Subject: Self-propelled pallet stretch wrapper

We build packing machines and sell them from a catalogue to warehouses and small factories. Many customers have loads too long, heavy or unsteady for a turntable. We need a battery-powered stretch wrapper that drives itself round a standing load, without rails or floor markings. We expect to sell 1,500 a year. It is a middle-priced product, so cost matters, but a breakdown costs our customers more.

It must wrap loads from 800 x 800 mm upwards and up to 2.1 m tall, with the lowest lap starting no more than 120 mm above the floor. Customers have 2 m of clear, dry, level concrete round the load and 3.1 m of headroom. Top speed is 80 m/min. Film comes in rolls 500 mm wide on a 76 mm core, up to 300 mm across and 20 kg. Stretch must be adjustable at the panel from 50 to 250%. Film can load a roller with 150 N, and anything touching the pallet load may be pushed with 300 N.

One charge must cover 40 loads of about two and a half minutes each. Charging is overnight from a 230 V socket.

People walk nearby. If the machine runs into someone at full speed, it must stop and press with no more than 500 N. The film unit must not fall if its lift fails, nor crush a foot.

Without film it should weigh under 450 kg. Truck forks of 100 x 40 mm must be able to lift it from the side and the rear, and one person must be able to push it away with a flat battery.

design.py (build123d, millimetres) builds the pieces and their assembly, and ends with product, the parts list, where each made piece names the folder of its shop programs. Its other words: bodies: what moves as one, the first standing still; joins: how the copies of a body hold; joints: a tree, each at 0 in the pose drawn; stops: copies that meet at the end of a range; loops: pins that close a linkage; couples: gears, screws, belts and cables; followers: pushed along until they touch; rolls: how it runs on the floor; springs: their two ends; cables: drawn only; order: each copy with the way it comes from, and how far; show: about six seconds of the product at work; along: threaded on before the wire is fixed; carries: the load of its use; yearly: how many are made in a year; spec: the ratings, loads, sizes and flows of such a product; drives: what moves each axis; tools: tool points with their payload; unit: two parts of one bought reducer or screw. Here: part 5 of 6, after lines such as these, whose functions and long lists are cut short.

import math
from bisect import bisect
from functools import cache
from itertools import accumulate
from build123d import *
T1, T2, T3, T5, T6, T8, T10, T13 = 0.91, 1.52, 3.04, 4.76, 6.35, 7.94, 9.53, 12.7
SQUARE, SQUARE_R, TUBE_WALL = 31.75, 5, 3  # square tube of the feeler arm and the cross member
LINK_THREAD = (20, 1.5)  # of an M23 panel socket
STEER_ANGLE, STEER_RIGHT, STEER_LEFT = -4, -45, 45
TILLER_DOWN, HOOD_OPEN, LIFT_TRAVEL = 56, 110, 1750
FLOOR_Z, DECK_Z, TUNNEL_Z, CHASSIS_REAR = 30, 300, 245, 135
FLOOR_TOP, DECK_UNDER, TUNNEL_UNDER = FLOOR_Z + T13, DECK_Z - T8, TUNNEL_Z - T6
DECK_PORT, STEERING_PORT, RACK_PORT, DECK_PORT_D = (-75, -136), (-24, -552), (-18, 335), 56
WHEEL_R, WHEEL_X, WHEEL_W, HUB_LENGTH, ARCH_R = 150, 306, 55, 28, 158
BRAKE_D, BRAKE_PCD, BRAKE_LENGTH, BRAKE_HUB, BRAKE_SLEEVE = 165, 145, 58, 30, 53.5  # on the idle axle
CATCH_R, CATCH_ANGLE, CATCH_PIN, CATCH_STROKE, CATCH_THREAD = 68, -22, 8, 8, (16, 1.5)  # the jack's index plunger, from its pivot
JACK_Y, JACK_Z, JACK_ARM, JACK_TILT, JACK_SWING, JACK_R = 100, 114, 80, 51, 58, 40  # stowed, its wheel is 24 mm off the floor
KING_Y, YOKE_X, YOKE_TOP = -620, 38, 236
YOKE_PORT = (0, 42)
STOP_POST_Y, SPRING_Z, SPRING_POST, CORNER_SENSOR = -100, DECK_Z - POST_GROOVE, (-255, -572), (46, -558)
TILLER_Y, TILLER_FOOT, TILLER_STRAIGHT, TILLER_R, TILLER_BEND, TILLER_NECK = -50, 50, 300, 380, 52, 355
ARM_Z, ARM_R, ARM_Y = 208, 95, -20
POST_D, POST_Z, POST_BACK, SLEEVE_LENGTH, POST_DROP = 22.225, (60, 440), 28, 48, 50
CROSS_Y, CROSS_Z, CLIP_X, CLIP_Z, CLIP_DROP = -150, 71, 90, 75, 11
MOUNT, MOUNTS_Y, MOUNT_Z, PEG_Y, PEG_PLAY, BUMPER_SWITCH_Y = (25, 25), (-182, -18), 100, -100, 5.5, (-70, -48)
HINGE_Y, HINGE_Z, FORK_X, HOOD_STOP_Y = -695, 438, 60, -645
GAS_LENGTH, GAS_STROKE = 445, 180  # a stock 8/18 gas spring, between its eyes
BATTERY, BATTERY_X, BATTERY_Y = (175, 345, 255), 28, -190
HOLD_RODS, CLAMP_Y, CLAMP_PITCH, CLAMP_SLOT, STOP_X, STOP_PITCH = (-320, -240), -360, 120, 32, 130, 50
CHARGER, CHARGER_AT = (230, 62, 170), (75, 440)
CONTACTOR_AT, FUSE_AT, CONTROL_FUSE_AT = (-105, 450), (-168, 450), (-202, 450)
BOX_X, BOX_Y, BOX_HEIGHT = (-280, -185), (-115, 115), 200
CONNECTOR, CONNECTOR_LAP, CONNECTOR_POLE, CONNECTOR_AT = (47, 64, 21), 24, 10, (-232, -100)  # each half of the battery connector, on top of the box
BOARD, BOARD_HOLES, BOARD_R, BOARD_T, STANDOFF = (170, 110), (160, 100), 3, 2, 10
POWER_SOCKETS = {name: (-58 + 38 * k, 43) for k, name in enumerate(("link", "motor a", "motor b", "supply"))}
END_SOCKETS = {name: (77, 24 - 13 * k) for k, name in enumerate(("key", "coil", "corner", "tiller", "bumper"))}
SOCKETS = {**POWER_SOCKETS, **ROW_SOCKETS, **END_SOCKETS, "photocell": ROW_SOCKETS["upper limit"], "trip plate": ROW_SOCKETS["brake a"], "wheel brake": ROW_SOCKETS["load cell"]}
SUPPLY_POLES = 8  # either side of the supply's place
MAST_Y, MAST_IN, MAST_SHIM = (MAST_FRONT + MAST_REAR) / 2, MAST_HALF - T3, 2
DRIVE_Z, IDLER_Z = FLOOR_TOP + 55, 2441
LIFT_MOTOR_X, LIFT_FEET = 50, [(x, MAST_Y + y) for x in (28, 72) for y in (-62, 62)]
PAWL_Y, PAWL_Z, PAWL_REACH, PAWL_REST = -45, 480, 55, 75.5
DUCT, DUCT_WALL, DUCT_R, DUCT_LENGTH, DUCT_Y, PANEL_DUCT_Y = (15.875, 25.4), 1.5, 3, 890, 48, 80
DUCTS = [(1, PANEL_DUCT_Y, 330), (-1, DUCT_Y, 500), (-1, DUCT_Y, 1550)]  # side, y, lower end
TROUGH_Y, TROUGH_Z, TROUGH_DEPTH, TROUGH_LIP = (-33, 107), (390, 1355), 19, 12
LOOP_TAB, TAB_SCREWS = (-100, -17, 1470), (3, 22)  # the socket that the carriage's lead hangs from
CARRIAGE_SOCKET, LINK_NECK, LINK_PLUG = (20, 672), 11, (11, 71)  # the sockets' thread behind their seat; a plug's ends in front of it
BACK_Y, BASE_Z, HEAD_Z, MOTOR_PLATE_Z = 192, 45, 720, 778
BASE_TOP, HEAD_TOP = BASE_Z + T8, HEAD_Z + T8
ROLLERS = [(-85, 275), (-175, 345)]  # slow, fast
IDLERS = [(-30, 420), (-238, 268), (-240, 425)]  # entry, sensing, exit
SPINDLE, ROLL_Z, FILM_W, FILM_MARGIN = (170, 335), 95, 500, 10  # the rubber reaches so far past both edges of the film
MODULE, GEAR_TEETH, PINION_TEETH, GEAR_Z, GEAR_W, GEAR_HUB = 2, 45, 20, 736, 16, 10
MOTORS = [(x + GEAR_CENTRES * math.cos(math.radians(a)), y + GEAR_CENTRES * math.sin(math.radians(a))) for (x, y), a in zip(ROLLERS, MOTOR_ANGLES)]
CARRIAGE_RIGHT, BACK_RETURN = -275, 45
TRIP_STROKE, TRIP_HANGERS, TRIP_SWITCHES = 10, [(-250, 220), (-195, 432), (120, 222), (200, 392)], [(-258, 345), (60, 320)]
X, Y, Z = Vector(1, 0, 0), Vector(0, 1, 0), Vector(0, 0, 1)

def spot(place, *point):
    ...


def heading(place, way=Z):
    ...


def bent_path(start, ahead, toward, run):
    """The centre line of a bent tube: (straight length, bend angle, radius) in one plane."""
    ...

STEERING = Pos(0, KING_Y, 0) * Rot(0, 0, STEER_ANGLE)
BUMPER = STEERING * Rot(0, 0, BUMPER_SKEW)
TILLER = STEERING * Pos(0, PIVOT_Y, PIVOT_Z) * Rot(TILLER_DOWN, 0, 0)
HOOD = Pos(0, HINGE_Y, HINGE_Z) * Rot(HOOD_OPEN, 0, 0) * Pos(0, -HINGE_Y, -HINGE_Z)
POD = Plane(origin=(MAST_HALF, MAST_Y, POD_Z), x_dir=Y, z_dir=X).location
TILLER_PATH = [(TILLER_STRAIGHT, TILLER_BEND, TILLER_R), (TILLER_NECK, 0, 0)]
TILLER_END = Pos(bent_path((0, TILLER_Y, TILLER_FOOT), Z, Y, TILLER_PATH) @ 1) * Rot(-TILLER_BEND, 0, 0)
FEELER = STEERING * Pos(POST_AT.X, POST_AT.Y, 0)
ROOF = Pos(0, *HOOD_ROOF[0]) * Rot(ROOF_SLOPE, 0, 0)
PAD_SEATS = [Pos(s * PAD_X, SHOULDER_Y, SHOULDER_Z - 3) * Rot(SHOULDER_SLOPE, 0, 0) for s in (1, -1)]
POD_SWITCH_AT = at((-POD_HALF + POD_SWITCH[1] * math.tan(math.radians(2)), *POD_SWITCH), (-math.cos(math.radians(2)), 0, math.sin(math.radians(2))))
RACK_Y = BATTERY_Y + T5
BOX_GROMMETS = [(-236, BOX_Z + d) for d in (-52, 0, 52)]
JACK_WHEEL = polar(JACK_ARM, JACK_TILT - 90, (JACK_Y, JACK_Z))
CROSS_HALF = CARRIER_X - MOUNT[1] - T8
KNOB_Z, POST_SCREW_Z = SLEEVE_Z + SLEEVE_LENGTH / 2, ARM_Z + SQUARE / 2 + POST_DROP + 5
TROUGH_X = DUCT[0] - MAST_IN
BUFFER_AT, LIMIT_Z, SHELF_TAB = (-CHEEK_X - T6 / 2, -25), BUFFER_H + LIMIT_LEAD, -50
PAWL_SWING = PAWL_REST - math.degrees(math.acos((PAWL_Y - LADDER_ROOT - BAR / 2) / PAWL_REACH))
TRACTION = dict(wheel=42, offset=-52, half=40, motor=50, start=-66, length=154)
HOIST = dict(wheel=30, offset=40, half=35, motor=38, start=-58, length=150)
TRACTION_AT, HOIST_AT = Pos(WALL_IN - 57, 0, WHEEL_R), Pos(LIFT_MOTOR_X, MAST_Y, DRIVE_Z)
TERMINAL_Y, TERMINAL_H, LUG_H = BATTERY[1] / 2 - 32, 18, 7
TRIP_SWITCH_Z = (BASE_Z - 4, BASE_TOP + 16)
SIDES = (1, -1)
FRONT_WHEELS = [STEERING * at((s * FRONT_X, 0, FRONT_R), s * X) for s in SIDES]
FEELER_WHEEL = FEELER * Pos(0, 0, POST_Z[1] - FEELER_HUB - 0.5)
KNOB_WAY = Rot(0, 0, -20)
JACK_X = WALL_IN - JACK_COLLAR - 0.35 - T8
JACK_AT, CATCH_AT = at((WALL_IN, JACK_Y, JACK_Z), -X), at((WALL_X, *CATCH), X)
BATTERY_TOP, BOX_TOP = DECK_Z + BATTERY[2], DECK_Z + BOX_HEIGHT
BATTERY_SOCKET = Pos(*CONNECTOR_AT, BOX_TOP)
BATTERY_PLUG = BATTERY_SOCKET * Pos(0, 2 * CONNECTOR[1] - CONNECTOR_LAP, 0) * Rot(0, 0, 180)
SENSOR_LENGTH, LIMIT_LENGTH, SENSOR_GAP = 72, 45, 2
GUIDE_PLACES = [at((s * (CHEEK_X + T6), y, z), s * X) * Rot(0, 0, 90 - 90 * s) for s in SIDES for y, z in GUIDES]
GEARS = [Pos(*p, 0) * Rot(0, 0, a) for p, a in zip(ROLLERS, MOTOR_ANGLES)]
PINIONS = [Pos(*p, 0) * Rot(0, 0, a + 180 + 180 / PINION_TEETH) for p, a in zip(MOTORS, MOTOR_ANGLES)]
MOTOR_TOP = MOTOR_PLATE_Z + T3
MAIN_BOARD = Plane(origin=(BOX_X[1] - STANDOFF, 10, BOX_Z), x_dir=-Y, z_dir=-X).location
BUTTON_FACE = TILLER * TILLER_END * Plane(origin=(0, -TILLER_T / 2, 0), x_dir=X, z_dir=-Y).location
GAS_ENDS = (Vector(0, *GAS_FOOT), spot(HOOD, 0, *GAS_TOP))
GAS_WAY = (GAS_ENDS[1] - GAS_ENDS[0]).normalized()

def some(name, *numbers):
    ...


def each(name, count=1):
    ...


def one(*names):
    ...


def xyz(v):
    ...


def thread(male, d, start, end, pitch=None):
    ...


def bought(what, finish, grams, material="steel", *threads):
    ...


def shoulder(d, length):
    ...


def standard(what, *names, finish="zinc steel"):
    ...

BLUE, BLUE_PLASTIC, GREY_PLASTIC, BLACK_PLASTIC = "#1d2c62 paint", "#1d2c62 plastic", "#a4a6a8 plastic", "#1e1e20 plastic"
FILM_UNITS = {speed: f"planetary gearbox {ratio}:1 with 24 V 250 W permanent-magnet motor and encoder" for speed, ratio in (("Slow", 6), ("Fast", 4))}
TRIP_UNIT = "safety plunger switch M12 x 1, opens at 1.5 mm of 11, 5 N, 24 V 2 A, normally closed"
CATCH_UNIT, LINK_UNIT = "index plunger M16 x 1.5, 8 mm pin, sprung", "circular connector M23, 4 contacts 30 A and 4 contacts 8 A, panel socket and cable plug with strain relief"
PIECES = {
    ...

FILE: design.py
    "Travel button": bought("sealed snap-in push button 16 mm, 24 V 2 A, normally open", "#2f8f86 plastic", 8, "PA6"),
    "Beacon": bought("flashing LED beacon 24 V 2 W with buzzer, M20 stem", "#f08a18 plastic", 110, "PC", thread(True, 20, (0, 0, 0), (0, 0, -14), 1.5)),
    "Beacon nut": bought("fixing nut M20 x 1.5", BLACK_PLASTIC, 2, "PA6", thread(False, 20, (0, 0, 0), (0, 0, 6), 1.5)),
    **{name: bought(f"inductive proximity sensor M12 x 1 x {long}, 24 V, 4 mm range", "nickel", long // 2, "brass", thread(True, 12, (0, 0, 0), (0, 0, -long), 1))
       for name, long in (("Corner sensor", SENSOR_LENGTH), ("Limit sensor", LIMIT_LENGTH))},
    "Bumper switch": bought("safety plunger switch, trips at 1 mm of 6, 24 V 6 A, two contacts, normally closed", "grey plastic", 70, "PA6"),
    "Trip switch": bought(TRIP_UNIT, "nickel", 18, "brass", thread(True, 12, (0, 0, TRIP_SWITCH_Z[1]), (0, 0, TRIP_SWITCH_Z[0]), 1)),
    "Trip switch plunger": bought(TRIP_UNIT, "steel", 4),
    "Bumper mount": bought("rubber mount 25 x 25, M6 stud and M6 thread, 18 N/mm in shear", "black rubber", 25, "rubber",
                           thread(True, 6, (0, 0, 0), (0, 0, -6)), thread(False, 6, (0, 0, MOUNT[1]), (0, 0, MOUNT[1] - 9))),
    "Load cell": bought("radial load cell for a dead-shaft roller, 300 N, 2 mV/V", "aluminium", 90, "aluminium"),
    "Photocell": bought("infrared photocell 24 V, 2 m range", BLACK_PLASTIC, 30, "ABS"),
    "Film roll": {**bought("stretch film roll 500 mm, 76 mm core", "#dfe4e6 plastic", 18700, "LDPE"), "prop": True},
    "Rivet nut": {**bought("blind rivet nut M6, countersunk, grip 2 to 4", "zinc steel", 4, "steel", thread(False, 6, (0, 0, -5), (0, 0, -13))), "set": True},
    "Cable bush": bought("push-in cable bush for a 24 mm hole", BLACK_PLASTIC, 2, "PA6"),
    "Loom bush": bought("push-in cable bush for a 56 mm hole", BLACK_PLASTIC, 5, "PA6"),
    "Blanking plug": bought("push-in blanking plug for a 30 mm hole", BLACK_PLASTIC, 2, "LDPE"),
    "Cable clip": bought("P-clip for a 4 mm cable, M4", "white plastic", 1, "PA6"),
    "Lead clamp": bought("half of a split clamp DIN 3015, size 1, for 9 mm", BLACK_PLASTIC, 9, "PP"),
    "Link socket": bought(LINK_UNIT, "nickel", 60, "brass", thread(True, LINK_THREAD[0], (0, 0, 0), (0, 0, -LINK_NECK), LINK_THREAD[1]), thread(True, 23, (0, 0, 3), (0, 0, 23), 1)),
    "Link plug": bought(LINK_UNIT, "nickel", 110, "brass", thread(False, 23, (0, 0, LINK_PLUG[0]), (0, 0, 23), 1)),
    "Mast shim": bought("shim pack 10.5 x 30, 1 to 3 mm, made up at assembly", "zinc steel", 10),
    "Pad shim": bought("shim pack 12 x 22, 0.5 to 3.5 mm, made up at assembly", "zinc steel", 4),
    "Spring lock washer": bought("conical spring lock washer DIN 6796 4.3 x 9 x 1", "zinc steel", 0.4, "spring steel"),
    "Cap lock washer": bought("conical spring lock washer DIN 6796 5.3 x 11 x 1.2", "zinc steel", 0.7, "spring steel"),
    **dict.fromkeys(("Jack washer", "Mast washer"), bought("washer ISO 7093 10.5 x 30 x 2.5", "zinc steel", 12)),
    "Wide washer": bought("washer ISO 7093 6.4 x 18 x 1.6", "zinc steel", 3),
    "Thick washer": bought("washer DIN 7349 6.4 x 17 x 3", "zinc steel", 4.6),
    "End washer": bought("mudguard washer 8.4 x 30 x 2", "zinc steel", 10),
    "Wheel washer": bought("heavy washer DIN 7349 17 x 40 x 4", "zinc steel", 32),
    "Bearing washer": bought("washer ISO 7092 21 x 33 x 3", "zinc steel", 12),
    "Gear washer": bought("mudguard washer 6.4 x 24 x 1.6", "zinc steel", 5),
    "Arrester pin": shoulder(12, 10), "Jack wheel pin": shoulder(16, 30), "Idler sprocket pin": shoulder(12, 40), "Tiller pivot": shoulder(16, 90), "Tiller stop pin": shoulder(12, 90),
    "Gas spring pin": shoulder(8, 10),

    # Every machine screw that has no lock nut, jam nut or lock washer goes in with medium thread lock, which is kept off the ABS.
    **standard("BEARING 6205", "Bearing 6205 outer ring", "Bearing 6205 inner ring", finish="steel"),
    **standard("BEARING 6004", "Bearing 6004 outer ring", "Bearing 6004 inner ring", finish="steel"),
    **standard("BEARING 6202", "Bearing 6202 outer ring", "Bearing 6202 inner ring", finish="steel"),
    **standard("ISO4762 M4x8", "Pod screw"), **standard("ISO4762 M4x20", "Photocell screw"), **standard("ISO4762 M4x25", "Bumper switch screw"),
    **standard("ISO4762 M5x12", "Thread-locked film motor screw"), **standard("ISO4762 M5x16", "Cup screw"),
    **standard("ISO4762 M6x16", "Mount screw", "Load cell screw", "Head plate screw", "Thread-locked motor plate screw", "Thread-locked hood screw", "Hood bar screw"), **standard("ISO4762 M6x20", "Lift foot screw", "Rod screw", "Hood frame screw", "Post screw"),
    **standard("ISO4762 M6x35", "Thread-locked clamp bolt"), **standard("ISO4762 M6x40", "Sensing rod screw"),
    **standard("ISO4762 M8x10", "Thread-locked clamp screw"), **standard("ISO4762 M8x16", "Thread-locked carriage screw", "Thread-locked arm screw"),
    **standard("ISO4762 M8x20", "Thread-locked flange screw", "Thread-locked top screw"), **standard("ISO4762 M8x70", "Thread-locked brake screw"),
    **standard("ISO7380 M6x40", "Trip plate screw"), **standard("ISO7380 M10x30", "Thread-locked spindle screw"), **standard("ISO7380 M10x40", "Guide screw"),
    **standard("ISO7380 M3x6", "Button plate screw", "Board screw"), **standard("ISO7380 M4x6", "Guard screw", "Thread-locked clip screw"), **standard("ISO7380 M5x6", "Thread-locked electrics screw"),
    **standard("ISO7380 M5x8", "Thread-locked window screw"), **standard("ISO7380 M5x10", "Mast cap screw"),
    **standard("ISO7380 M6x8", "Thread-locked box screw"), **standard("ISO7380 M6x10", "Thread-locked shelf screw"), **standard("ISO7380 M6x12", "Thread-locked gear screw", "Lip screw", "Thread-locked lid screw", "Thread-locked tab screw"),
    **standard("ISO7380 M6x65", "Bumper screw", finish="blackened steel"), **standard("ISO7380 M8x50", "Tiller screw"),
    **standard("ISO4017 M8x16", "Thread-locked end screw"), **standard("ISO4017 M8x40", "Chain tension screw"), **standard("ISO4017 M10x25", "Mast bolt"), **standard("ISO4017 M10x70", "Jack bolt"),
    **standard("ISO4026 M5x8", "Pinion set screw"), **standard("ISO4026 M6x10", "Sprocket set screw"),

    **standard("TAPPING 3.9x13", "Screen screw"), **standard("ISO7380 M6x16", "Cover screw"), **standard("ISO7380 M6x25", "Fairing screw"), **standard("ISO7380 M6x30", "Pad screw", "Connector screw"),
    **standard("ISO7040 M6", "Trip plate nut", "Connector nut"), **standard("ISO7040 M8", "Tiller nut", "Hold-down nut", "Chain tension nut"), **standard("ISO7040 M10", "Pin nut"), **standard("ISO7040 M12", "Tiller pivot nut"),
    **standard("ISO7040 M16", "Wheel nut"), **standard("ISO10511 M20x1.5", "Bearing nut"), **standard("ISO4035 M12x1", "Sensor nut"), **standard("ISO4035 M16x1.5", "Jack catch nut"),
    **standard("ISO4035 M10", "Jam nut"), **standard("ISO4035 M12", "Jack wheel nut"), **standard("ISO7089 M6", "Pad washer"),
    **standard("ISO7089 M12", "Idler sprocket washer"), **standard("ROD M8x280", "Hold-down rod"), **standard("STANDOFF M3x10", "Board standoff")}

PIECES["Deck"]["threads"] = [thread(False, d, (*p, DECK_UNDER), (*p, DECK_Z), pitch) for d, pitch, p in ((12, 1, CORNER_SENSOR), *((8, 1.25, (0, y)) for y in HOLD_RODS))]
PIECES["Stop shelf"]["threads"] = [thread(False, 12, (SHELF_TAB, 0, LIMIT_Z), (SHELF_TAB + T6, 0, LIMIT_Z), 1)]
PIECES["Carriage base plate"]["threads"] = [thread(False, 12, (*p, BASE_Z), (*p, BASE_TOP), 1) for p in TRIP_SWITCHES]

TWO = (1, 2)
SLIDE = [*each("Slide cheek", 2), *each("Slide outrigger", 2), *one("Slide web", "Slide tie", "Slide face plate", "Clamp shelf"), *each("Guide eccentric", 8), *each("Guide screw", 8), *each("Side pad", 4), *each("Pad shim", 4), "Spring post-3",
         *each("Weld nut", 4), *each("Jam nut", 4), *each("Lead clamp", 2), *each("Thread-locked clamp bolt", 2)]
BODIES = {
    "chassis": one("Floor plate"),
    "drive wheel": one("Rear tyre", "Rear wheel centre", "Wheel washer", "Wheel nut", "Traction output shaft"),
    "traction rotor": one("Traction motor rotor"),
    "idle wheel": ["Rear tyre-2", "Rear wheel centre-2", "Wheel washer-2", "Wheel nut-2", "Idle axle-1", *some("Bearing 6205 inner ring", 3, 4), "Bearing spacer-2", "Bearing washer-2", "Bearing nut-2",
                   *each("Axle key", 2), "Wheel brake rotor-1"],
    "jack catch": one("Jack catch pin"),
    "jack lever": one("Jack lever", "Jack hub", "Jack wheel pin", "Jack wheel nut"),
    "jack wheel": one("Jack wheel"),
    "steering": [*one("Kingpin", "Yoke top", "Front axle", "Steering stop post", "Cross member", "Bumper hoop", "Bumper band", "Bumper tail", "Tiller pivot", "Tiller pivot nut", "Tiller stop pin", "Pin nut",
                      "Spring post", "Feeler arm", "Arm plate", "Post sleeve", "Bearing spacer", "Bearing washer", "Bearing nut"),
                 *each("Bearing 6205 inner ring", 2), *each("Yoke cheek", 2), *each("End washer", 2), *each("Thread-locked end screw", 2), *each("Bumper plate", 2),
                 *each("Bumper carrier", 2), *each("Bumper peg", 2), *each("Bumper mount", 4), *each("Mount screw", 4), "Cable bush-8", *each("Bumper screw", 6), *each("Bumper sleeve", 6), *some("Wide washer", *range(5, 11)),
                 *each("Bumper switch", 2), *each("Bumper switch screw", 4), *each("Tiller bush", 2), *each("Thread-locked arm screw", 3), *each("Cable clip", 2), *each("Thread-locked clip screw", 2)],
    **{f"front wheel {k}": [f"Front tyre-{k}", f"Front wheel centre-{k}"] for k in TWO},
    "tiller": [*one("Shoe web", "Tiller tube", "Tiller cap", "Button plate"), *each("Shoe cheek", 2), "Spring post-2", *each("Hand loop", 2), *each("Tiller sleeve", 3), *each("Tiller screw", 3), *each("Tiller nut", 3),
               *each("Travel button", 2), *each("Button plate screw", 2)],
    "feeler knob": one("Feeler knob"),
    "feeler post": ["Feeler post-1", "Post screw-1", "End washer-3", "Thread-locked end screw-3"],
    "feeler wheel": one("Feeler tyre", "Feeler rim"),
    "hood": [*one("Hood", "Left hood pad", "Right hood pad", "Hood frame", "Gas spring rod"), *each("Pad screw", 4), *each("Pad sleeve", 4), *each("Pad washer", 4), *each("Lip screw", 2), *each("Hood frame screw", 6),
             *some("Thread-locked hood screw", 5, 6), *each("Rod sleeve", 2), *some("Rivet nut", *range(5, 21)), *each("Hood rib", 2), "Hood bar-1", *each("Hood bar screw", 4)],
    "gas spring cylinder": one("Gas spring cylinder"),
    "gas spring piston": one("Gas spring piston"),
    "drive sprocket": one("Lift output shaft", "Drive sprocket", "Sprocket set screw"),
    "lift rotor": one("Lift motor rotor"),
    "idler sprocket": one("Idler sprocket"),
    "carriage": [*SLIDE, *one("Carriage back plate", "Carriage base plate", "Carriage head plate", "Motor plate", "Load cell", "Sensing rod screw", "Photocell", "Spindle pin", "Thread-locked spindle screw", "Carriage cover"),
                 *each("Thread-locked carriage screw", 4), *each("Head plate screw", 3), *each("Bearing cup", 4), *each("Cup screw", 12), *each("Bearing 6004 outer ring", 4), *each("Bearing 6202 inner ring", 6),
                 *(f"{speed} film {part}-1" for speed in FILM_UNITS for part in ("gearmotor", "encoder")), *each("Trip switch", 2), *some("Sensor nut", 4, 5),
                 *each("Thread-locked film motor screw", 8), *each("Motor pillar", 4), *each("Cover post", 2), *each("Rod screw", 5), *each("Thread-locked motor plate screw", 10), *each("Idler rod", 3),
                 *each("Load cell screw", 2), *each("Photocell screw", 2), *each("Cover screw", 2), *some("Wide washer", 11, 12), *each("Thick washer", 8), *some("Cable bush", 3, 4), "Link socket-2", "Link plug-2",
                 "End washer-4", "Thread-locked end screw-4", "Film board-1", *some("Board standoff", 5, 6, 7, 8), *some("Board screw", 5, 6, 7, 8)],
    "trip plate": ["Trip plate-1", *each("Trip sleeve", 4), *each("Trip plate screw", 4), *each("Trip plate nut", 4), *some("Wide washer", *range(13, 17))],
    **{f"trip plunger {k}": [f"Trip switch plunger-{k}"] for k in TWO},
    "fall arrester": [*one("Fall arrester", "Arrester bar", "Chain anchor"), *each("Arrester pin", 2), *some("Jam nut", 5, 6)],
    **{f"guide roller {k}": [f"Guide roller-{k}"] for k in range(1, 9)},
    **{f"{speed} roller": [*(f"{name}-{k}" for name in ("Lower journal", "Roller tube", "Roller rubber", "Upper journal", "Gear key", "Roller gear", "Gear washer", "Thread-locked gear screw")),
                           *some("Bearing 6004 inner ring", k, k + 2)] for k, speed in zip(TWO, ("slow", "fast"))},
    **{f"{speed} motor shaft": [f"{speed.title()} film motor shaft-1", f"Motor pinion-{k}", f"Pinion set screw-{k}"] for k, speed in zip(TWO, ("slow", "fast"))},
    **{f"{job} roller": [f"Idler tube-{k}", *some("Bearing 6202 outer ring", 2 * k - 1, 2 * k)] for k, job in enumerate(("entry", "sensing", "exit"), 1)},
    "film spindle": one("Spindle foot", "Spindle tube", "Spindle nose", "Film roll")}


def joined(how, first, *others):
    return [[other, first, how] for other in others]


JOINS = [
    *joined("weld", "Floor plate-1", *each("Wheel wall", 2), *each("Foot lug", 2), *one("Left skirt", "Right skirt", "Bulkhead")),
    *joined("weld", "Tunnel floor-1", *each("Wheel wall", 2), *one("Left skirt", "Right skirt", "Bulkhead", "Buffer lug", "Tunnel divider", "Tunnel front", "Tunnel back")),
    *joined("weld", "Deck-1", *each("Wheel wall", 2), *each("Mast post", 2), *each("Hood fork", 2), *one("Left skirt", "Right skirt", "Tunnel divider", "Tunnel front", "Tunnel back", "Nose band", "Electrics wall", "Centre channel", "Gas spring lug")),
    *(j for k in TWO for j in joined("weld", f"Yoke cheek-{k}", *one("Yoke top", "Front axle", "Cross member"))),
    *joined("weld", "Yoke top-1", *one("Kingpin", "Steering stop post")),
    *([f"Spring post-{k}", plate, "weld"] for k, plate in enumerate(("Yoke cheek-1", "Shoe cheek-1", "Slide cheek-2", "Deck-1"), 1)),
    *([f"Weld nut-{k}", f"Slide cheek-{(k + 1) // 2}", "weld"] for k in range(1, 5)),
    *joined("weld", "Clamp shelf-1", "Slide cheek-2", "Slide web-1"),
    *(j for k in TWO for j in joined("weld", f"Hood rib-{k}", *one("Hood frame", "Hood bar"))),
    *([f"Bumper peg-{k}", f"Bumper carrier-{k}", "weld"] for k in TWO),
    *joined("weld", "Jack lever-1", "Jack hub-1"),
    *joined("weld", "Fall arrester-1", *one("Arrester bar", "Chain anchor")),
    *joined("weld", "Mast front strip-1", "Arrester ladder-1"),
    *joined("weld", "Cross member-1", *each("Bumper plate", 2)),
    *joined("weld", "Shoe web-1", *each("Shoe cheek", 2)),
    *joined("weld", "Tiller tube-1", *each("Hand loop", 2), *each("Tiller sleeve", 3)),
    *joined("weld", "Feeler arm-1", *one("Arm plate", "Post sleeve")),
    *joined("weld", "Left mast shell-1", *one("Mast front strip", "Top lug", "Cable duct"), *some("Nut plate", 1, 2)),
    *joined("weld", "Right mast shell-1", "Mast front strip-1", "Top lug-2", *some("Nut plate", 3, 4), *some("Cable duct", 2, 3)),
    *joined("weld", "Cable duct-2", "Cable trough-1"),
    *joined("weld", "Mast top plate-1", "Lifting eye-1"),
    *(j for k in TWO for j in joined("weld", f"Slide cheek-{k}", *one("Slide web", "Slide tie")) + joined("weld", f"Slide outrigger-{k}", *one("Slide web", "Slide face plate"))),
    *joined("weld", "Carriage base plate-1", "Carriage back plate-1"),
    *(j for k in TWO for j in joined("press", f"Roller tube-{k}", f"Lower journal-{k}", f"Upper journal-{k}") + joined("glue", f"Roller tube-{k}", f"Roller rubber-{k}")),
    *joined("glue", "Mast front strip-1", "Height scale-1"),
    *joined("glue", "Bumper band-1", "Bumper hoop-1"),
    *(j for k in TWO for j in joined("press", f"Battery top-{k}", f"Plus boot-{k}", f"Minus boot-{k}") + joined("snap", f"Mast post-{k}", f"Blanking plug-{k}")),
    *(["Bearing 6205 outer ring-%d" % k, "Bearing housing-%d" % ((k + 1) // 2), "press"] for k in range(1, 5)),
    *(j for k in TWO for j in joined("press", f"Lower journal-{k}", f"Bearing 6004 inner ring-{k}") + joined("press", f"Upper journal-{k}", f"Bearing 6004 inner ring-{k + 2}")),
    *([f"Tiller bush-{k}", f"Yoke cheek-{k}", "press"] for k in TWO),
    *([f"Side pad-{k}", f"Slide cheek-{(k + 1) // 2}", "press"] for k in range(1, 5)),
    *([f"Bearing 6202 outer ring-{k}", f"Idler tube-{(k + 1) // 2}", "press"] for k in range(1, 7)),
    *joined("press", "Spindle tube-1", *one("Spindle foot", "Spindle nose")),
    *joined("press", "Tiller tube-1", "Tiller cap-1"),
    *joined("snap", "Button plate-1", *each("Travel button", 2)),
    *joined("press", "Control box-1", *each("Board standoff", 4)),
    *joined("snap", "Control box-1", *each("Grommet", 3)),
    *joined("press", "Motor plate-1", *some("Board standoff", 5, 6, 7, 8)),
    # The rivet nuts are upset behind the wall with a pulling tool, and the standoffs above are clinched in
    *joined("crimp", "Fairing-1", *each("Rivet nut", 4)),
    *joined("crimp", "Hood-1", *some("Rivet nut", *range(5, 21))),
    *joined("press", "Deck-1", "Loom bush-1"),
    *([f"Cable bush-{k}", plate, "press"] for k, plate in enumerate(one("Electrics wall", "Deck", *["Carriage head plate"] * 2, *["Left mast shell"] * 2, "Mast top plate", "Yoke top"), 1)),
    *joined("rests", "Spindle foot-1", "Film roll-1")]


def hinge(name, on, moves, point, axis, **more):
    return {"name": name, "type": "hinge", "on": on, "moves": moves, "at": xyz(point), "axis": xyz(axis), **more}


GAS_SPARE = GAS_LENGTH - (GAS_ENDS[1] - GAS_ENDS[0]).length
STEER_RANGE = [STEER_RIGHT - STEER_ANGLE, STEER_LEFT - STEER_ANGLE]
JOINTS = [
    hinge("traction", "chassis", "drive wheel", (WHEEL_X, 0, WHEEL_R), X),
    hinge("traction rotor", "chassis", "traction rotor", spot(TRACTION_AT, 0, 0, TRACTION["offset"]), Y),
    hinge("idle wheel", "chassis", "idle wheel", (-WHEEL_X, 0, WHEEL_R), X),
    {"name": "jack catch", "type": "slide", "on": "chassis", "moves": "jack catch", "at": xyz(CATCH_AT.position), "axis": xyz(X), "range": [0, CATCH_STROKE]},
    hinge("jack lever", "chassis", "jack lever", (JACK_X - 8, JACK_Y, JACK_Z), -X, range=[0, JACK_SWING], after={"jack catch": CATCH_STROKE}, holds_by=one("Jack catch pin", "Jack lever")),
    hinge("jack wheel", "jack lever", "jack wheel", (JACK_X - 15, *JACK_WHEEL), X),
    hinge("steering", "chassis", "steering", (0, KING_Y, DECK_Z), Z, range=STEER_RANGE),
    *(hinge(f"front wheel {k}", "steering", f"front wheel {k}", place.position, heading(STEERING, X)) for k, place in zip(TWO, FRONT_WHEELS)),
    hinge("tiller", "steering", "tiller", TILLER.position, heading(STEERING, X), range=[-TILLER_DOWN, 0], after={"hood": -HOOD_OPEN}),
    {"name": "feeler knob", "type": "screw", "on": "steering", "moves": "feeler knob", "at": xyz(spot(FEELER * KNOB_WAY, 0, 14, KNOB_Z)), "axis": xyz(heading(FEELER * KNOB_WAY, Y)), "pitch": 1.25,
     "range": [0, 2160], "comes_out": True},
    {"name": "feeler height", "type": "slide", "on": "steering", "moves": "feeler post", "at": xyz(spot(FEELER, 0, 0, ARM_Z)), "axis": xyz(Z), "range": [-POST_DROP, 80], "comes_out": True,
     "after": {"feeler knob": 360}, "holds_by": one("Feeler knob", "Feeler post")},
    hinge("feeler wheel", "feeler post", "feeler wheel", FEELER_WHEEL.position, Z),
    hinge("hood", "chassis", "hood", (0, HINGE_Y, HINGE_Z), X, range=[-HOOD_OPEN, 0], holds_by=one("Gas spring cylinder", "Gas spring piston")),
    hinge("gas spring foot", "chassis", "gas spring piston", GAS_ENDS[0], X),
    {"name": "gas spring", "type": "slide", "on": "gas spring piston", "moves": "gas spring cylinder", "at": xyz(GAS_ENDS[0] + GAS_WAY * 215), "axis": xyz(GAS_WAY), "range": [GAS_SPARE - GAS_STROKE, GAS_SPARE]},
    {"name": "lift", "type": "slide", "on": "chassis", "moves": "carriage", "at": [0, MAST_Y, PAWL_Z], "axis": xyz(Z), "range": [0, LIFT_TRAVEL]},
    hinge("drive sprocket", "chassis", "drive sprocket", (0, MAST_Y, DRIVE_Z), -X),
    hinge("lift rotor", "chassis", "lift rotor", spot(HOIST_AT, 0, 0, HOIST["offset"]), Y),
    hinge("idler sprocket", "chassis", "idler sprocket", (0, MAST_Y, IDLER_Z), -X),
    hinge("fall arrester", "carriage", "fall arrester", (0, PAWL_Y, PAWL_Z), -X, range=[0, PAWL_SWING], holds_by="load"),
    {"name": "trip plate", "type": "slide", "on": "carriage", "moves": "trip plate", "at": [0, SPINDLE[1], BASE_Z], "axis": xyz(Z), "range": [0, TRIP_STROKE], "holds_by": "load"},
    *({"name": f"trip plunger {k}", "type": "slide", "on": "carriage", "moves": f"trip plunger {k}", "at": [*p, BASE_Z], "axis": xyz(Z), "range": [0, TRIP_STROKE + 1]} for k, p in zip(TWO, TRIP_SWITCHES)),
    *(hinge(f"guide roller {k}", "carriage", f"guide roller {k}", place.position, X) for k, place in enumerate(GUIDE_PLACES, 1)),
    *(hinge(f"{speed} roller", "carriage", f"{speed} roller", (*p, HEAD_Z), Z) for p, speed in zip(ROLLERS, ("slow", "fast"))),
    *(hinge(f"{speed} motor", "carriage", f"{speed} motor shaft", (*p, GEAR_Z), Z) for p, speed in zip(MOTORS, ("slow", "fast"))),
    *(hinge(f"{job} roller", "carriage", f"{job} roller", (*p, PAWL_Z), Z) for p, job in zip(IDLERS, ("entry", "sensing", "exit"))),
    hinge("film spindle", "carriage", "film spindle", (*SPINDLE, ROLL_Z), Z)]


def put(copies, way, travel):
    return {"put": [copies] if isinstance(copies, str) else copies, "from": xyz(way), "travel": travel}


def along(copies, *moves):
    return {"put": [copies] if isinstance(copies, str) else copies, "path": [xyz(move) for move in moves]}


def group(name, *steps):
    return {"group": name, "steps": list(steps)}


def first(*copies):
    return {"put": list(copies)}


S_X, S_Y, B_X = heading(STEERING, X), heading(STEERING, Y), heading(BUMPER, X)
T_Y, T_END, T_FACE = heading(TILLER, Y), heading(TILLER * TILLER_END), heading(BUTTON_FACE)
ROOF_UP, PAD_UP, HOOD_UP, B_Y = heading(HOOD * ROOF), heading(HOOD * PAD_SEATS[0]), heading(HOOD), heading(BUMPER, Y)


def bearings_in(k, way):
    """Housing, bearings and spacer, built on the bench; way points from the flange to the nut."""
    return first(f"Bearing housing-{k}"), put(bearing(6205, 2 * k - 1), -way, 20), put(f"Bearing spacer-{k}", way, 60), put(bearing(6205, 2 * k), way, 20)


def bearing(size, k):
    return [f"Bearing {size} outer ring-{k}", f"Bearing {size} inner ring-{k}"]


def stretch_roller(k):
    """Its bearings are pressed on by their inner rings."""
    return group(f"stretch roller {k}", first(f"Roller tube-{k}"), put(f"Lower journal-{k}", -Z, 20), put(f"Upper journal-{k}", Z, 32), put(f"Roller rubber-{k}", Z, 690),
                 put(bearing(6004, k), -Z, 15), put(bearing(6004, k + 2), Z, 65))


def idler_roller(k):
    return group(f"idler {k}", first(f"Idler tube-{k}"), put(bearing(6202, 2 * k - 1), -Z, 15), put(f"Idler rod-{k}", Z, 680), put(bearing(6202, 2 * k), Z, 25))


ORDER = [
    first("Floor plate-1"), put(each("Wheel wall", 2) + each("Foot lug", 2) + one("Bulkhead"), Z, 30), put("Left skirt-1", X, 140), put("Right skirt-1", -X, 140),
    put("Tunnel floor-1", Z, 70), put("Buffer lug-1", -Z, 20), put(one("Tunnel divider", "Tunnel front", "Tunnel back"), Z, 20), put("Nose band-1", -Y, 60), put("Deck-1", Z, 20),
    put(each("Mast post", 2) + each("Hood fork", 2) + one("Electrics wall", "Centre channel", "Gas spring lug"), Z, 20),
    put("Spring post-4", -Z, 12), put("Cable bush-1", Y, 10), put(["Cable bush-2", "Loom bush-1"], Z, 10), put("Steering buffer-1", -Y, 15),
    group("fairing", first("Fairing-1"), put(each("Rivet nut", 4), -Z, 15)), put("@fairing", Z, 200), put(each("Wide washer", 4), -Z, 300), put(each("Fairing screw", 4), -Z, 300),

    along(one("Traction gearbox", "Traction output shaft", "Traction motor stator", "Traction motor rotor", "Traction brake", "Traction encoder"), -X * 7, Y * 480),
    put(some("Thread-locked flange screw", 9, 10, 11, 12), X, 25),
    group("idle hub", *bearings_in(2, X), put("Idle axle-1", -X, 140), put(each("Axle key", 2), -Z, 10), put("Brake plate-1", X, 80), put(one("Wheel brake", "Wheel brake rotor"), X, 70),
          put(each("Thread-locked brake screw", 3), X, 75), put("Bearing washer-2", X, 35), put("Bearing nut-2", X, 35)),
    along("@idle hub", X * 7, Y * 300), put(some("Thread-locked flange screw", 5, 6, 7, 8), -X, 25),
    put(some("Brake sleeve", 1, 3), Y, 160), along("Brake sleeve-2", Z * 90, Y * 260), put(some("Thread-locked brake screw", 4, 5, 6), -X, 75),
    group("jack", first("Jack lever-1"), put("Jack hub-1", -X, 12), put("Jack wheel-1", -X, 35), put("Jack wheel pin-1", -X, 50), put("Jack wheel nut-1", X, 15), put("Jack pivot-1", X, 40)),
    put("@jack", Y, 320), put("Jack bolt-1", X, 75), along("Jack washer-1", -X * 22, Y * 80), along("Pin nut-3", -X * 20, Y * 80),
    group("jack catch", first(*one("Jack catch", "Jack catch pin")), put("Jack catch nut-1", -X, 40)), put("@jack catch", X, 35),
    *(step for k, way in zip(TWO, (X, -X)) for step in (put([f"Rear tyre-{k}", f"Rear wheel centre-{k}"], way, 70), put(f"Wheel washer-{k}", way, 35), put(f"Wheel nut-{k}", way, 35))),

    group("yoke", first("Yoke top-1"), put(one("Kingpin", "Steering stop post"), Z, 20), put(each("Yoke cheek", 2), -Z, 20), put("Front axle-1", S_X, 180), put("Cross member-1", -Z, 20), put("Bumper plate-1", B_X, 10), put("Bumper plate-2", -B_X, 10),
          put("Spring post-1", S_X, 15), put("Tiller bush-1", S_X, 12), put("Tiller bush-2", -S_X, 12), put("Cable bush-8", Z, 10), put(each("Cable clip", 2), -B_Y, 10), put(each("Thread-locked clip screw", 2), -B_Y, 10),
          group("feeler arm", first("Feeler arm-1"), put("Arm plate-1", S_X, 10), put("Post sleeve-1", -Z, 10)), put("@feeler arm", -S_X, 20),
          along(each("Thread-locked arm screw", 2), -S_X * 20, Z * 60), put("Thread-locked arm screw-3", -S_X, 20)),
    group("kingpin bearing", *bearings_in(1, Z)),
    put("@kingpin bearing", Z, 20), put(some("Thread-locked flange screw", 1, 2, 3, 4), -Z, 25),
    put("@yoke", -Z, 170), put("Bearing washer-1", Z, 35), put("Bearing nut-1", Z, 35),
    put("Steering spring-1", -Z, 260), put("Corner sensor-1", Z, 70), put("Sensor nut-1", Z, 10),
    *(step for k, way in zip(TWO, (S_X, -S_X)) for step in (put([f"Front tyre-{k}", f"Front wheel centre-{k}"], way, 55), put(f"End washer-{k}", way, 10), put(f"Thread-locked end screw-{k}", way, 20))),
    put("Feeler post-1", Z, 170), put("Post screw-1", heading(FEELER, Y), 25), put("Feeler knob-1", heading(FEELER * KNOB_WAY, Y), 12), put(one("Feeler tyre", "Feeler rim"), Z, 85), put("End washer-3", Z, 10), put("Thread-locked end screw-3", Z, 20),
    *(step for k, way in zip(TWO, (B_X, -B_X)) for step in (
        group(f"bumper side {k}", first(f"Bumper carrier-{k}"), put(f"Bumper peg-{k}", -way, 10), put(some("Bumper mount", 2 * k - 1, 2 * k), -way, 10)), put(f"@bumper side {k}", way, 30),
        put(some("Mount screw", 2 * k - 1, 2 * k), -way, 20), put(f"Bumper switch-{k}", -way, 10), put(some("Bumper switch screw", 2 * k - 1, 2 * k), -way, 30))),
    group("tiller shoe", first("Shoe web-1"), put("Shoe cheek-1", S_X, 10), put("Shoe cheek-2", -S_X, 10), put("Spring post-2", S_X, 20)),
    group("tiller", first("Tiller tube-1"), put(each("Tiller sleeve", 3), T_Y, 40), put("Hand loop-1", S_X, 10), put("Hand loop-2", -S_X, 10), put("@tiller shoe", -T_Y, 150), put(each("Tiller screw", 3), -T_Y, 55), put(each("Tiller nut", 3), T_Y, 20),
          put("Button plate-1", T_FACE, 10), put(each("Button plate screw", 2), T_FACE, 10), put(each("Travel button", 2), T_FACE, 25), put("Tiller cap-1", T_END, 22)),
    put("@tiller", -S_Y, 120), put(one("Tiller pivot", "Tiller stop pin"), S_X, 115), put(one("Tiller pivot nut", "Pin nut"), -S_X, 22), put("Tiller spring-1", Z, 60),
    group("hoop", first("Bumper band-1"), put("Bumper hoop-1", Z, 100)), put("@hoop", -Z, 120), put("Bumper tail-1", -Z, 120),
    *(step for numbers, way in (((1, 2, 3, 4), B_X), ((5, 6), -B_X))
      for step in (put(some("Bumper sleeve", *numbers), way, 60), put(some("Wide washer", *(k + 4 for k in numbers)), way, 10), put(some("Bumper screw", *numbers), way, 70))),

    group("arrester", first("Fall arrester-1"), put("Arrester bar-1", X, 150), put("Chain anchor-1", -Z, 30)),
    group("slide", first("Slide web-1"), put(each("Slide outrigger", 2), Y, 10), put("Slide face plate-1", Y, 10), put("Slide cheek-1", X, 10), put("Slide tie-1", -X, 10), put("Slide cheek-2", -X, 10),
          put("Spring post-3", X, 15), put("Clamp shelf-1", Z, 10), put(some("Weld nut", 1, 2), -X, 10), put(some("Weld nut", 3, 4), X, 10),
          *(step for pair, rollers, way in (((1, 2), (1, 2, 3, 4), X), ((3, 4), (5, 6, 7, 8), -X)) for step in (
              put(some("Pad shim", *pair), way, 10), put(some("Side pad", *pair), way, 12), put(some("Guide roller", *rollers), way, 10), put(some("Guide eccentric", *rollers), way, 25),
              put(some("Guide screw", *rollers), way, 45), put(some("Jam nut", *pair), -way, 15))), put("@arrester", -Y, 150),
          put("Arrester pin-1", X, 30), put("Arrester pin-2", -X, 30), put("Jam nut-5", -X, 14), put("Jam nut-6", X, 14), put("Arrester spring-1", -Y, 120),
          put("Lead clamp-1", Z, 10), put("Lead clamp-2", Z, 10), put(each("Thread-locked clamp bolt", 2), Z, 40)),
    group("chain idler", first("Idler hanger-1"), along(each("Chain tension screw", 2), -Z * 45, Y * 60),
          put(one("Idler sprocket", "Idler sprocket inner ring"), Y, 60), put("Idler sprocket washer-1", X, 10), put("Idler sprocket pin-1", X, 60), put("Pin nut-2", -X, 20)),
    *(group(f"stop {k}", first(f"Stop shelf-{k}"), put(f"Lift buffer-{k}", way, 15), put(f"Limit sensor-{k}", X, 30), put(f"Sensor nut-{k + 1}", X, 22)) for k, way in zip(TWO, (Z, -Z))),
    group("mast top", first("Mast top plate-1"), put("Lifting eye-1", Z, 10), put("Cable bush-7", Z, 10), put("@chain idler", -Z, 30), put(each("Chain tension nut", 2), Z, 20)),
    group("mast", first("Left mast shell-1"), put([*some("Nut plate", 1, 2), *one("Top lug", "Cable duct")], -X, 10), put("Mast front strip-1", Y, 10), put("Arrester ladder-1", Y, 10),
          group("right half", first("Right mast shell-1"), put([*some("Nut plate", 3, 4), *some("Cable duct", 2, 3), "Top lug-2"], X, 10), put("Cable trough-1", X, 10)), put("@right half", -X, 30),
          put("Height scale-1", -Y, 10), put(some("Cable bush", 5, 6), X, 10),
          group("fixed socket", first("Cable tab-1"), put("Link socket-1", -Z, 15)), along("@fixed socket", X * 100, Y * 220), put(each("Thread-locked tab screw", 2), -X, 15),
          along("Link plug-1", -Z * 15, X * 100, Y * 220),
          put("@stop 1", -Z, 310), put(some("Thread-locked shelf screw", 1, 3), -X, 12), put("@slide", Z, 2210),
          along("@stop 2", X * 22, Z * 150), put(some("Thread-locked shelf screw", 2, 4), -X, 12), put("@mast top", Z, 125), put(each("Thread-locked top screw", 4), Z, 25)),
    put(one("Charger", "Main contactor", "Main fuse", "Control fuse"), Y, 10), put(each("Thread-locked electrics screw", 10), Y, 10), put(one("Contactor cover", "Main fuse cover", "Control fuse cover"), Y, 15),
    put("@mast", Y, 300), put(each("Mast shim", 8), Y, 220), put(some("Mast washer", 1, 2, 3, 4), X, 10), put(some("Mast washer", 5, 6, 7, 8), -X, 10), put(some("Mast bolt", 1, 2, 3, 4), X, 25), put(some("Mast bolt", 5, 6, 7, 8), -X, 25),
    group("lift drive", first(*one("Lift gearbox", "Lift output shaft", "Lift motor stator", "Lift motor rotor", "Lift brake", "Lift encoder")), put("Drive sprocket-1", -X, 40), put("Sprocket set screw-1", Y, 20)),
    put("@lift drive", Y, 420), put(each("Lift foot screw", 4), -Z, 25), {"put": ["Lift chain-1"], "in_place": "threaded"},
    put("Window cover-1", X, 10), put(each("Thread-locked window screw", 2), X, 12), put("Blanking plug-1", X, 14), put("Blanking plug-2", -X, 14),
    put("Sprocket guard-1", Y, 10), put(each("Spring lock washer", 3), Y, 10), put(each("Guard screw", 3), Y, 10),
    group("mast cap", first("Mast cap-1"), put("Beacon-1", Z, 20), put("Beacon nut-1", -Z, 15)), put("@mast cap", Z, 115), put(each("Cap lock washer", 3), Z, 50), put(each("Mast cap screw", 3), Z, 50),
    group("panel", first("Panel pod-1"), put("Main switch-1", heading(POD * POD_SWITCH_AT), 30), put("Main switch nut-1", heading(POD * POD_SWITCH_AT, -Z), 25),
          put(one("Touchscreen", "Screen glass"), -X, 60), put(each("Screen screw", 4), -X, 20), put(one("Start button", "Pause button", "Reset button", "Stop legend disc"), X, 45),
          put("Emergency stop button-1", X, 45), put(each("Button nut", 4), -X, 45)),
    put("@panel", X, 20), put(some("Spring lock washer", *range(4, 9)), X, 70), put(each("Pod screw", 5), X, 70),

    group("carriage frame", first("Carriage base plate-1"), put("Carriage back plate-1", Z, 10), put("Link socket-2", -Y, 15)), put("@carriage frame", Y, 30), put(each("Thread-locked carriage screw", 4), Y, 15),
    along("Link plug-2", -Y * 15, Z * 80, Y * 160),
    put(each("Bearing cup", 2), Z, 10), put(each("Cup screw", 6), -Z, 20), put("Spindle pin-1", Z, 10), put("Thread-locked spindle screw-1", -Z, 35),
    *(put([f"Trip switch-{k}", f"Trip switch plunger-{k}"], Z, 30) for k in TWO), put(some("Sensor nut", 4, 5), Z, 20),
    *(stretch_roller(k) for k in TWO), *(idler_roller(k) for k in (1, 2, 3)), put(["@stretch roller 1", "@stretch roller 2"], Z, 20),
    put(["@idler 1", "@idler 2", "@idler 3"], Z, 10), put(each("Rod screw", 3), -Z, 25),
    group("trip plate", first("Trip plate-1"), put(each("Trip plate screw", 4), -Z, 45), put(each("Trip sleeve", 4), Z, 40)),
    put("@trip plate", -Z, 25), put(some("Wide washer", *range(13, 17)), Z, 15), put(each("Trip plate nut", 4), Z, 15),
    group("carriage head", first("Carriage head plate-1"), put(some("Bearing cup", 3, 4), -Z, 10), put(some("Cup screw", *range(7, 13)), Z, 20),
          put(each("Motor pillar", 4), Z, 10), put(some("Thick washer", 5, 6, 7, 8), -Z, 10), put(some("Thread-locked motor plate screw", 5, 6, 7, 8), -Z, 20),
          put(some("Cable bush", 3, 4), Z, 10), put("Load cell-1", Z, 12), put(each("Load cell screw", 2), Z, 35)),
    put("@carriage head", Z, 65), put(each("Head plate screw", 3) + some("Rod screw", 4, 5) + one("Sensing rod screw"), Z, 45),
    *(put(f"Gear key-{k}", heading(place, X), 8) for k, place in zip(TWO, GEARS)), put(each("Roller gear", 2), Z, 30), put(each("Gear washer", 2), Z, 10), put(each("Thread-locked gear screw", 2), Z, 15),
    group("film drive", first("Motor plate-1"), put(some("Board standoff", 5, 6, 7, 8), -Y, 12), put("Film board-1", Y, 10), put(some("Board screw", 5, 6, 7, 8), Y, 10),
          *(put([f"{speed} film {part}-1" for part in ("gearmotor", "motor shaft", "encoder")], Z, 50) for speed in FILM_UNITS), put(each("Thread-locked film motor screw", 8), -Z, 15), put(each("Motor pinion", 2), -Z, 35),
          *(put(f"Pinion set screw-{k}", heading(place, Y), 12) for k, place in zip(TWO, PINIONS)), put(each("Cover post", 2), Z, 10), put(some("Thread-locked motor plate screw", 9, 10), -Z, 20)),
    put("@film drive", Z, 45), put(each("Thick washer", 4), Z, 10), put(each("Thread-locked motor plate screw", 4), Z, 20), put("Photocell-1", -X, 10), put(each("Photocell screw", 2), -X, 25),
    put("Carriage cover-1", Z, 330), put(some("Wide washer", 11, 12), Z, 10), put(each("Cover screw", 2), Z, 20),
    group("film spindle", first("Spindle tube-1"), put("Spindle foot-1", -Z, 20), put("Spindle nose-1", Z, 20)), put("@film spindle", Z, 460), put("End washer-4", Z, 10), put("Thread-locked end screw-4", Z, 20),

    group("control box", first("Control box-1"), put(each("Board standoff", 4), X, 12), put(each("Grommet", 3), -Y, 10), put(each("Lid post", 2), -X, 10), put(each("Thread-locked lid screw", 2), X, 15),
          put("Battery socket-1", Z, 10), put(each("Connector screw", 2), Z, 35), put(each("Connector nut", 2), -Z, 12), put("Main board-1", -X, 100), put(each("Board screw", 4), -X, 10)),
    put("@control box", Z, 20), put(each("Thread-locked box screw", 2), Z, 12), put("Control box lid-1", -X, 20), put(some("Thread-locked lid screw", 3, 4), -X, 15),
    group("hood", first("Hood-1"), put(some("Rivet nut", 5, 6, 7, 8), PAD_UP, 15), put(some("Rivet nut", *range(9, 15)), -ROOF_UP, 15), put(some("Rivet nut", 15, 16), heading(HOOD, Y), 15),
          put(some("Rivet nut", *range(17, 21)), -HOOD_UP, 15),
          put(one("Left hood pad", "Right hood pad"), PAD_UP, 20), put(each("Pad sleeve", 4), PAD_UP, 18), put(each("Pad washer", 4), PAD_UP, 10), put(each("Pad screw", 4), PAD_UP, 35), put(each("Lip screw", 2), heading(HOOD, Y), 15),
          group("hood frame", first("Hood frame-1"), put("Hood rib-1", X, 10), put("Hood rib-2", -X, 10), put("Hood bar-1", heading(HOOD, Y), 10)),
          put("@hood frame", -ROOF_UP, 20), put(each("Hood frame screw", 6), -ROOF_UP, 22), put(each("Hood bar screw", 4), -HOOD_UP, 40), put("Hood rod-1", X, 125)),
    put("Hood rod-2", Z, 30), put("Thread-locked hood screw-2", X, 20), put("Thread-locked hood screw-4", -X, 20),
    put("@hood", -Y, 100), put("Thread-locked hood screw-1", X, 20), put("Thread-locked hood screw-3", -X, 20),
    group("gas spring", first(*one("Gas spring cylinder", "Gas spring piston")), put("Gas spring rod-1", X, 70), put("Rod sleeve-1", X, 55), put("Rod sleeve-2", -X, 55)),
    put("@gas spring", (Y + Z).normalized(), 150), put("Gas spring pin-1", -X, 25), put("Thread-locked hood screw-5", X, 20), put("Thread-locked hood screw-6", -X, 20), put(each("Hold-down rod", 2), Z, 15),
    *(put([f"Battery-{k}", f"Battery top-{k}"], Z, 300) for k in TWO), put(each("Battery clamp", 2) + each("Battery stop", 2), Z, 20), put(each("Thread-locked clamp screw", 8), Z, 15), put("Battery hold-down-1", Z, 25), put(each("Hold-down nut", 2), Z, 20),
    put(each("Plus boot", 2) + each("Minus boot", 2), Z, 22), put("Battery plug-1", Y, 30), put("Film roll-1", Z, 440)]


def cable(d, finish, *legs):
    """Each leg is a body and the corners that the cable is laid through on it; between two legs it hangs free."""
    through = []
    for body, *corners in legs:
        p = [Vector(c) for c in corners]
        ways = [(b - a).normalized() for a, b in zip(p, p[1:])]
        points = [(p[0], ways[0])]
        for corner, a, b in zip(p[1:], ways, ways[1:]):
            half, r = math.radians(a.get_angle(b)) / 2, 3.2 * d
            points += [(corner - a * r * math.tan(half), a), (corner + (b - a).normalized() * r * (1 / math.cos(half) - 1), (a + b).normalized()), (corner + b * r * math.tan(half), b)]
        through += [[body, xyz(point), xyz(way)] for point, way in [*points, (p[-1], ways[-1])]]
    return {"d": d, "finish": finish, "through": through}


def plug(board, socket, out=0):
    """The mouth of a socket, or a point so far in front of it."""
    return spot(board, *SOCKETS[socket], BOARD_T + (16 if socket in POWER_SOCKETS else 7) + out)


def from_box(socket, across, up, pole=0):
    """From a socket of the main board out through its grommet."""
    x, z = BOX_GROMMETS[2 if socket in POWER_SOCKETS else 1 if socket in END_SOCKETS else 0]
    mouth = plug(MAIN_BOARD, socket) + Y * pole
    return [mouth, (x + across, mouth.Y, mouth.Z), (x + across, BOX_Y[0] + 14, z + up), (x + across, BOX_Y[0] - 38 - up * 1.5, z + up)]


def below_deck(socket, across, up, z, x):
    """On under the fuses, down through the deck's port to the height z, and across to x."""
    way, port = from_box(socket, across, up), (DECK_PORT[0] + 2 * across, DECK_PORT[1] - 2 * up)
    run = min(way[-1][2], DECK_Z + 62 + up)
    return [*way, *[(*way[-1][:2], run)] * (run < way[-1][2]), (*port, run), (*port, z), (x, port[1], z)]


def to_nose(socket, up):
    """On along the electrics wall to its port between the batteries."""
    way, y, z = from_box(socket, 6, up), RACK_Y + 16, RACK_PORT[1] + up
    return [*way[:-1], (way[-1][0], y, way[-1][2]), (-205, y, z), (RACK_PORT[0], y, z)]


def on(place, *points):
    return [spot(place, *p) for p in points]


RED, BLACK, GREY = "red rubber", "black rubber", "grey rubber"
POST_X, POLE_Z, POLE_Y = BATTERY_X + BATTERY[0] / 2, BATTERY_TOP + LUG_H, [BATTERY_Y - BATTERY[1] / 2 + s * TERMINAL_Y for s in (-1, 1)]
FUSE_STUDS, CONTROL_STUDS = ([Vector(x, RACK_Y + 31, z + d) for d in (-22, 22)] for x, z in (FUSE_AT, CONTROL_FUSE_AT))
CONTACTOR_STUDS = [Vector(CONTACTOR_AT[0], RACK_Y + 51, CONTACTOR_AT[1] + d) for d in (-22, 22)]
CHARGER_TOP = CHARGER_AT[1] + CHARGER[2] / 2
TRACTION_X, TRACTION_Z, HOIST_Z = TRACTION_AT.position.X, WHEEL_R + TRACTION["offset"], DRIVE_Z + HOIST["offset"]
WALL_LANE, LOOP_LANE, LOOP_TOP = MAST_IN - DUCT[0] / 2, TROUGH_X + TROUGH_DEPTH / 2, LOOP_TAB[2] + 35  # beside the slide: fixed cables, and the carriage's hanging loop

TILLER_LINE = bent_path((-16, TILLER_Y, TILLER_FOOT), Z, Y, TILLER_PATH)
FILM_MOTOR_Z, FILM_ENCODER_Z = 940, MOTOR_TOP + 210
TRIP_LANE, TRIP_CABLE_Z = CARRIAGE_RIGHT + 9, BASE_TOP + 27
SOCKET_PLUS, SOCKET_MINUS, PLUG_PLUS, PLUG_MINUS = (spot(half, s * side * CONNECTOR_POLE, 0, CONNECTOR[2] / 2) for half, side in ((BATTERY_SOCKET, 1), (BATTERY_PLUG, -1)) for s in SIDES)
SWITCH_X, SWITCH_Y, CLIP_Y = CROSS_HALF - 16, PEG_Y + 60, CROSS_Y - SQUARE / 2 - 3  # where the leads enter a bumper switch, and the clips' line


def to_pod(socket, across, up, z, x, y, lane):
    """Under the mast's front, up the left duct, and over to the pod's middle."""
    top = DUCTS[0][2] + DUCT_LENGTH
    return [*below_deck(socket, across, up, z, x), (x, y, z), (WALL_LANE, y, z), (WALL_LANE, PANEL_DUCT_Y + lane, z), (WALL_LANE, PANEL_DUCT_Y + lane, top + 20), (WALL_LANE, MAST_Y + lane, top + 75)]


def over_yoke(y):
    """Down through the steering port, in a slack loop behind the kingpin, and down through the yoke."""
    port_y = STEERING_PORT[1] + y
    return ([(RACK_PORT[0], port_y + 50, RACK_PORT[1]), (STEERING_PORT[0], port_y, RACK_PORT[1]), (STEERING_PORT[0], port_y, 262), (STEERING_PORT[0] - 80, port_y, 262)],
            on(STEERING, (-28, YOKE_PORT[1] + y, YOKE_TOP + 16), (0, YOKE_PORT[1] + y, YOKE_TOP + 16), (0, YOKE_PORT[1] + y, 200 - y), (-16, -60, 200 - y)))


# Supply: two 12 V 110 Ah batteries in series, 24 V. Both poles pass a 120 A connector, which is pulled apart by hand to leave all else dead, and plus an 80 A fuse.
#   The charger (12 A) joins behind connector and fuse, and is used with the hood open. Posts and studs are covered.
# Power rail: 24 V, 60 A (10 mm2), through the main contactor to the main board's 85 A screw terminals, and on to the film board: 26 A, 30 A fuse, two 23 A pins a pole.
#   From each board a fixed harness (4 x 2.5 + 4 x 1.5 mm2; the boards' plugs crimp 1.3 to 3.3) runs to an M23 socket. Between the two hangs a ready-made, chain-rated lead
#   (4 x 2.5 + 4 x 0.5 mm2, least radius 5 d) with a plug at each end, which is changed through the mast's slot; its thin cores end in the M23 contacts for 0.14 to 1.5 mm2.
#   A 22 ohm resistor charges the rail before the contactor closes; if the rail stays up after a stop, the machine won't start.
# Control rail: 24 V, only through the 3 A fuse beside the main one and the main switch; on the film board through a 1 A fuse. On each board, 5 V, 1 A for the logic.
# Main board: bridge A drives the traction motor (21 A, 50 A peak), bridge B the lift motor (13 A, 30 A peak); each motor's brake and encoder has its own socket and lead.
#   The idle wheel's brake (2.1 A for half a second, then 0.5 A) has a socket on the traction brake's output, so that both rear wheels are always braked together.
#   Stop button, the contact of that brake's hand release and both bumper switches lie in series, and feed the contactor's coil, the brakes' relay and the 12 V of all gate drivers:
#   opening any of them cuts the drives twice over, and the brakes fall in. The bumper switches' second contacts, on cores of their own, block forward drive at a gate.
#   The tiller's back button, while it is held, bridges the bumper's first contacts, but not the stop button: the machine backs off what it has hit. It reverses only at a creep.
#   The trip plate's two switches, in series, block the lift's way down at a gate; up stays free.
#   The charger's interlock lies in the coil's lead, so that the machine cannot drive while it is plugged in.
#   Inputs: corner sensor, two lift limits, tiller buttons. Output: beacon. RS-485: touchscreen (which reads its three buttons) and film board.
#   Plugs, by ways: JST XA for main switch and stop button (2), tiller (3), bumper (4) and wheel brake (5); JST XH for motor brakes and beacon (2), coil and sensors (3), encoders (4) and panel (5).
# Film board: bridges A and B drive the slow and the fast roller (13 A each, 32 A peak; the slow one brakes and feeds the fast one); inputs: two encoders, load cell.
CABLES = [
    cable(8, BLACK, ("chassis", (POST_X - 9, POLE_Y[0], POLE_Z), (9 - POST_X, POLE_Y[0], POLE_Z))),
    cable(8, RED, ("chassis", (-POST_X - 9, POLE_Y[1], POLE_Z), (-172, POLE_Y[1], POLE_Z), (-172, -125, POLE_Z), (-172, 36, 526), PLUG_PLUS + Y * 32, PLUG_PLUS)),
    cable(8, BLACK, ("chassis", (POST_X, POLE_Y[1] + 9, POLE_Z), (POST_X, -166, POLE_Z), (-156, -166, POLE_Z), (-156, -125, POLE_Z), (-156, 50, 526), PLUG_MINUS + Y * 46, PLUG_MINUS)),
    cable(6, RED, ("chassis", SOCKET_PLUS, *((x, FUSE_STUDS[1].Y, SOCKET_PLUS.Z) for x in (SOCKET_PLUS.X, FUSE_AT[0])), FUSE_STUDS[1] + Z * 4)),
    cable(6, RED, ("chassis", FUSE_STUDS[0] - Z * 4, FUSE_STUDS[0] - Z * 45, CONTACTOR_STUDS[0] - Z * 45, CONTACTOR_STUDS[0] - Z * 4)),
    cable(6, RED, ("chassis", *from_box("supply", -3, 7, -SUPPLY_POLES)[:3], (-239, -141, 459), (-150, -136, 472), CONTACTOR_STUDS[1] - X * 4)),
    cable(6, BLACK, ("chassis", *from_box("supply", 4, 6, SUPPLY_POLES)[:3], (-232, -141, 458), SOCKET_MINUS + (0, -41, -3), SOCKET_MINUS - Z * 3)),
    cable(6, RED, ("chassis", (-25, -160, CHARGER_TOP), (-25, -160, 546), (-62, CONTACTOR_STUDS[0].Y, 546), (-62, CONTACTOR_STUDS[0].Y, CONTACTOR_STUDS[0].Z), CONTACTOR_STUDS[0] + X * 4)),
    cable(4, GREY, ("chassis", (CHARGER_AT[0] - CHARGER[0] / 2, -160, CONTACTOR_AT[1]), (CONTACTOR_AT[0] + 25, -160, CONTACTOR_AT[1]))),
    cable(6, BLACK, ("chassis", (-5, -148, CHARGER_TOP), (-5, -148, 556), (-75, -148, 556), (-130, -148, 530), (-200, -148, 530), SOCKET_MINUS + (0, -48, 4), SOCKET_MINUS + Z * 4)),
    cable(4, GREY, ("chassis", *from_box("coil", -6, 6)[:3], (-242, -141, 406), (-200, -143, 450), (CONTACTOR_AT[0] - 25, -143, 450))),
    cable(3, RED, ("chassis", FUSE_STUDS[0] - X * 4, CONTROL_STUDS[0] + X * 4)),
    cable(3, RED, ("chassis", *from_box("coil", 0, 8, 2.5)[:3], (-236, -132, 408), (-222, CONTROL_STUDS[1].Y, 440), CONTROL_STUDS[1] - X * 20, CONTROL_STUDS[1] - X * 4)),

    cable(7, BLACK, ("chassis", *below_deck("motor a", -7, 0, 232, TRACTION_X), (TRACTION_X, DECK_PORT[1], TRACTION_Z + TRACTION["motor"]))),
    cable(4, GREY, ("chassis", *below_deck("brake a", -5, 5, 222, TRACTION_X), (TRACTION_X, -247, 222), (TRACTION_X, -247, TRACTION_Z + TRACTION["motor"] - 5))),
    cable(4, GREY, ("chassis", *below_deck("encoder a", 0, 5, 216, TRACTION_X - 10), (TRACTION_X, -266, 216), (TRACTION_X, -266, TRACTION_Z + 26))),
    cable(4, GREY, ("chassis", *below_deck("wheel brake", -9.3, 2.5, 215, -180), (-180, -120, WHEEL_R), (-180, -BRAKE_D / 2, WHEEL_R))),
    cable(7, BLACK, ("chassis", *below_deck("motor b", -1, -4, 254, LIFT_MOTOR_X), (LIFT_MOTOR_X, DECK_PORT[1] + 8, HOIST_Z + HOIST["motor"]))),
    cable(4, GREY, ("chassis", *below_deck("brake b", 5, 5, 210, LIFT_MOTOR_X), (LIFT_MOTOR_X, -200, 210), (LIFT_MOTOR_X, -200, HOIST_Z + HOIST["motor"] - 5))),
    cable(4, GREY, ("chassis", *below_deck("encoder b", 5, 0, 204, LIFT_MOTOR_X - 10), (LIFT_MOTOR_X, -219, 204), (LIFT_MOTOR_X, -219, HOIST_Z + 26))),
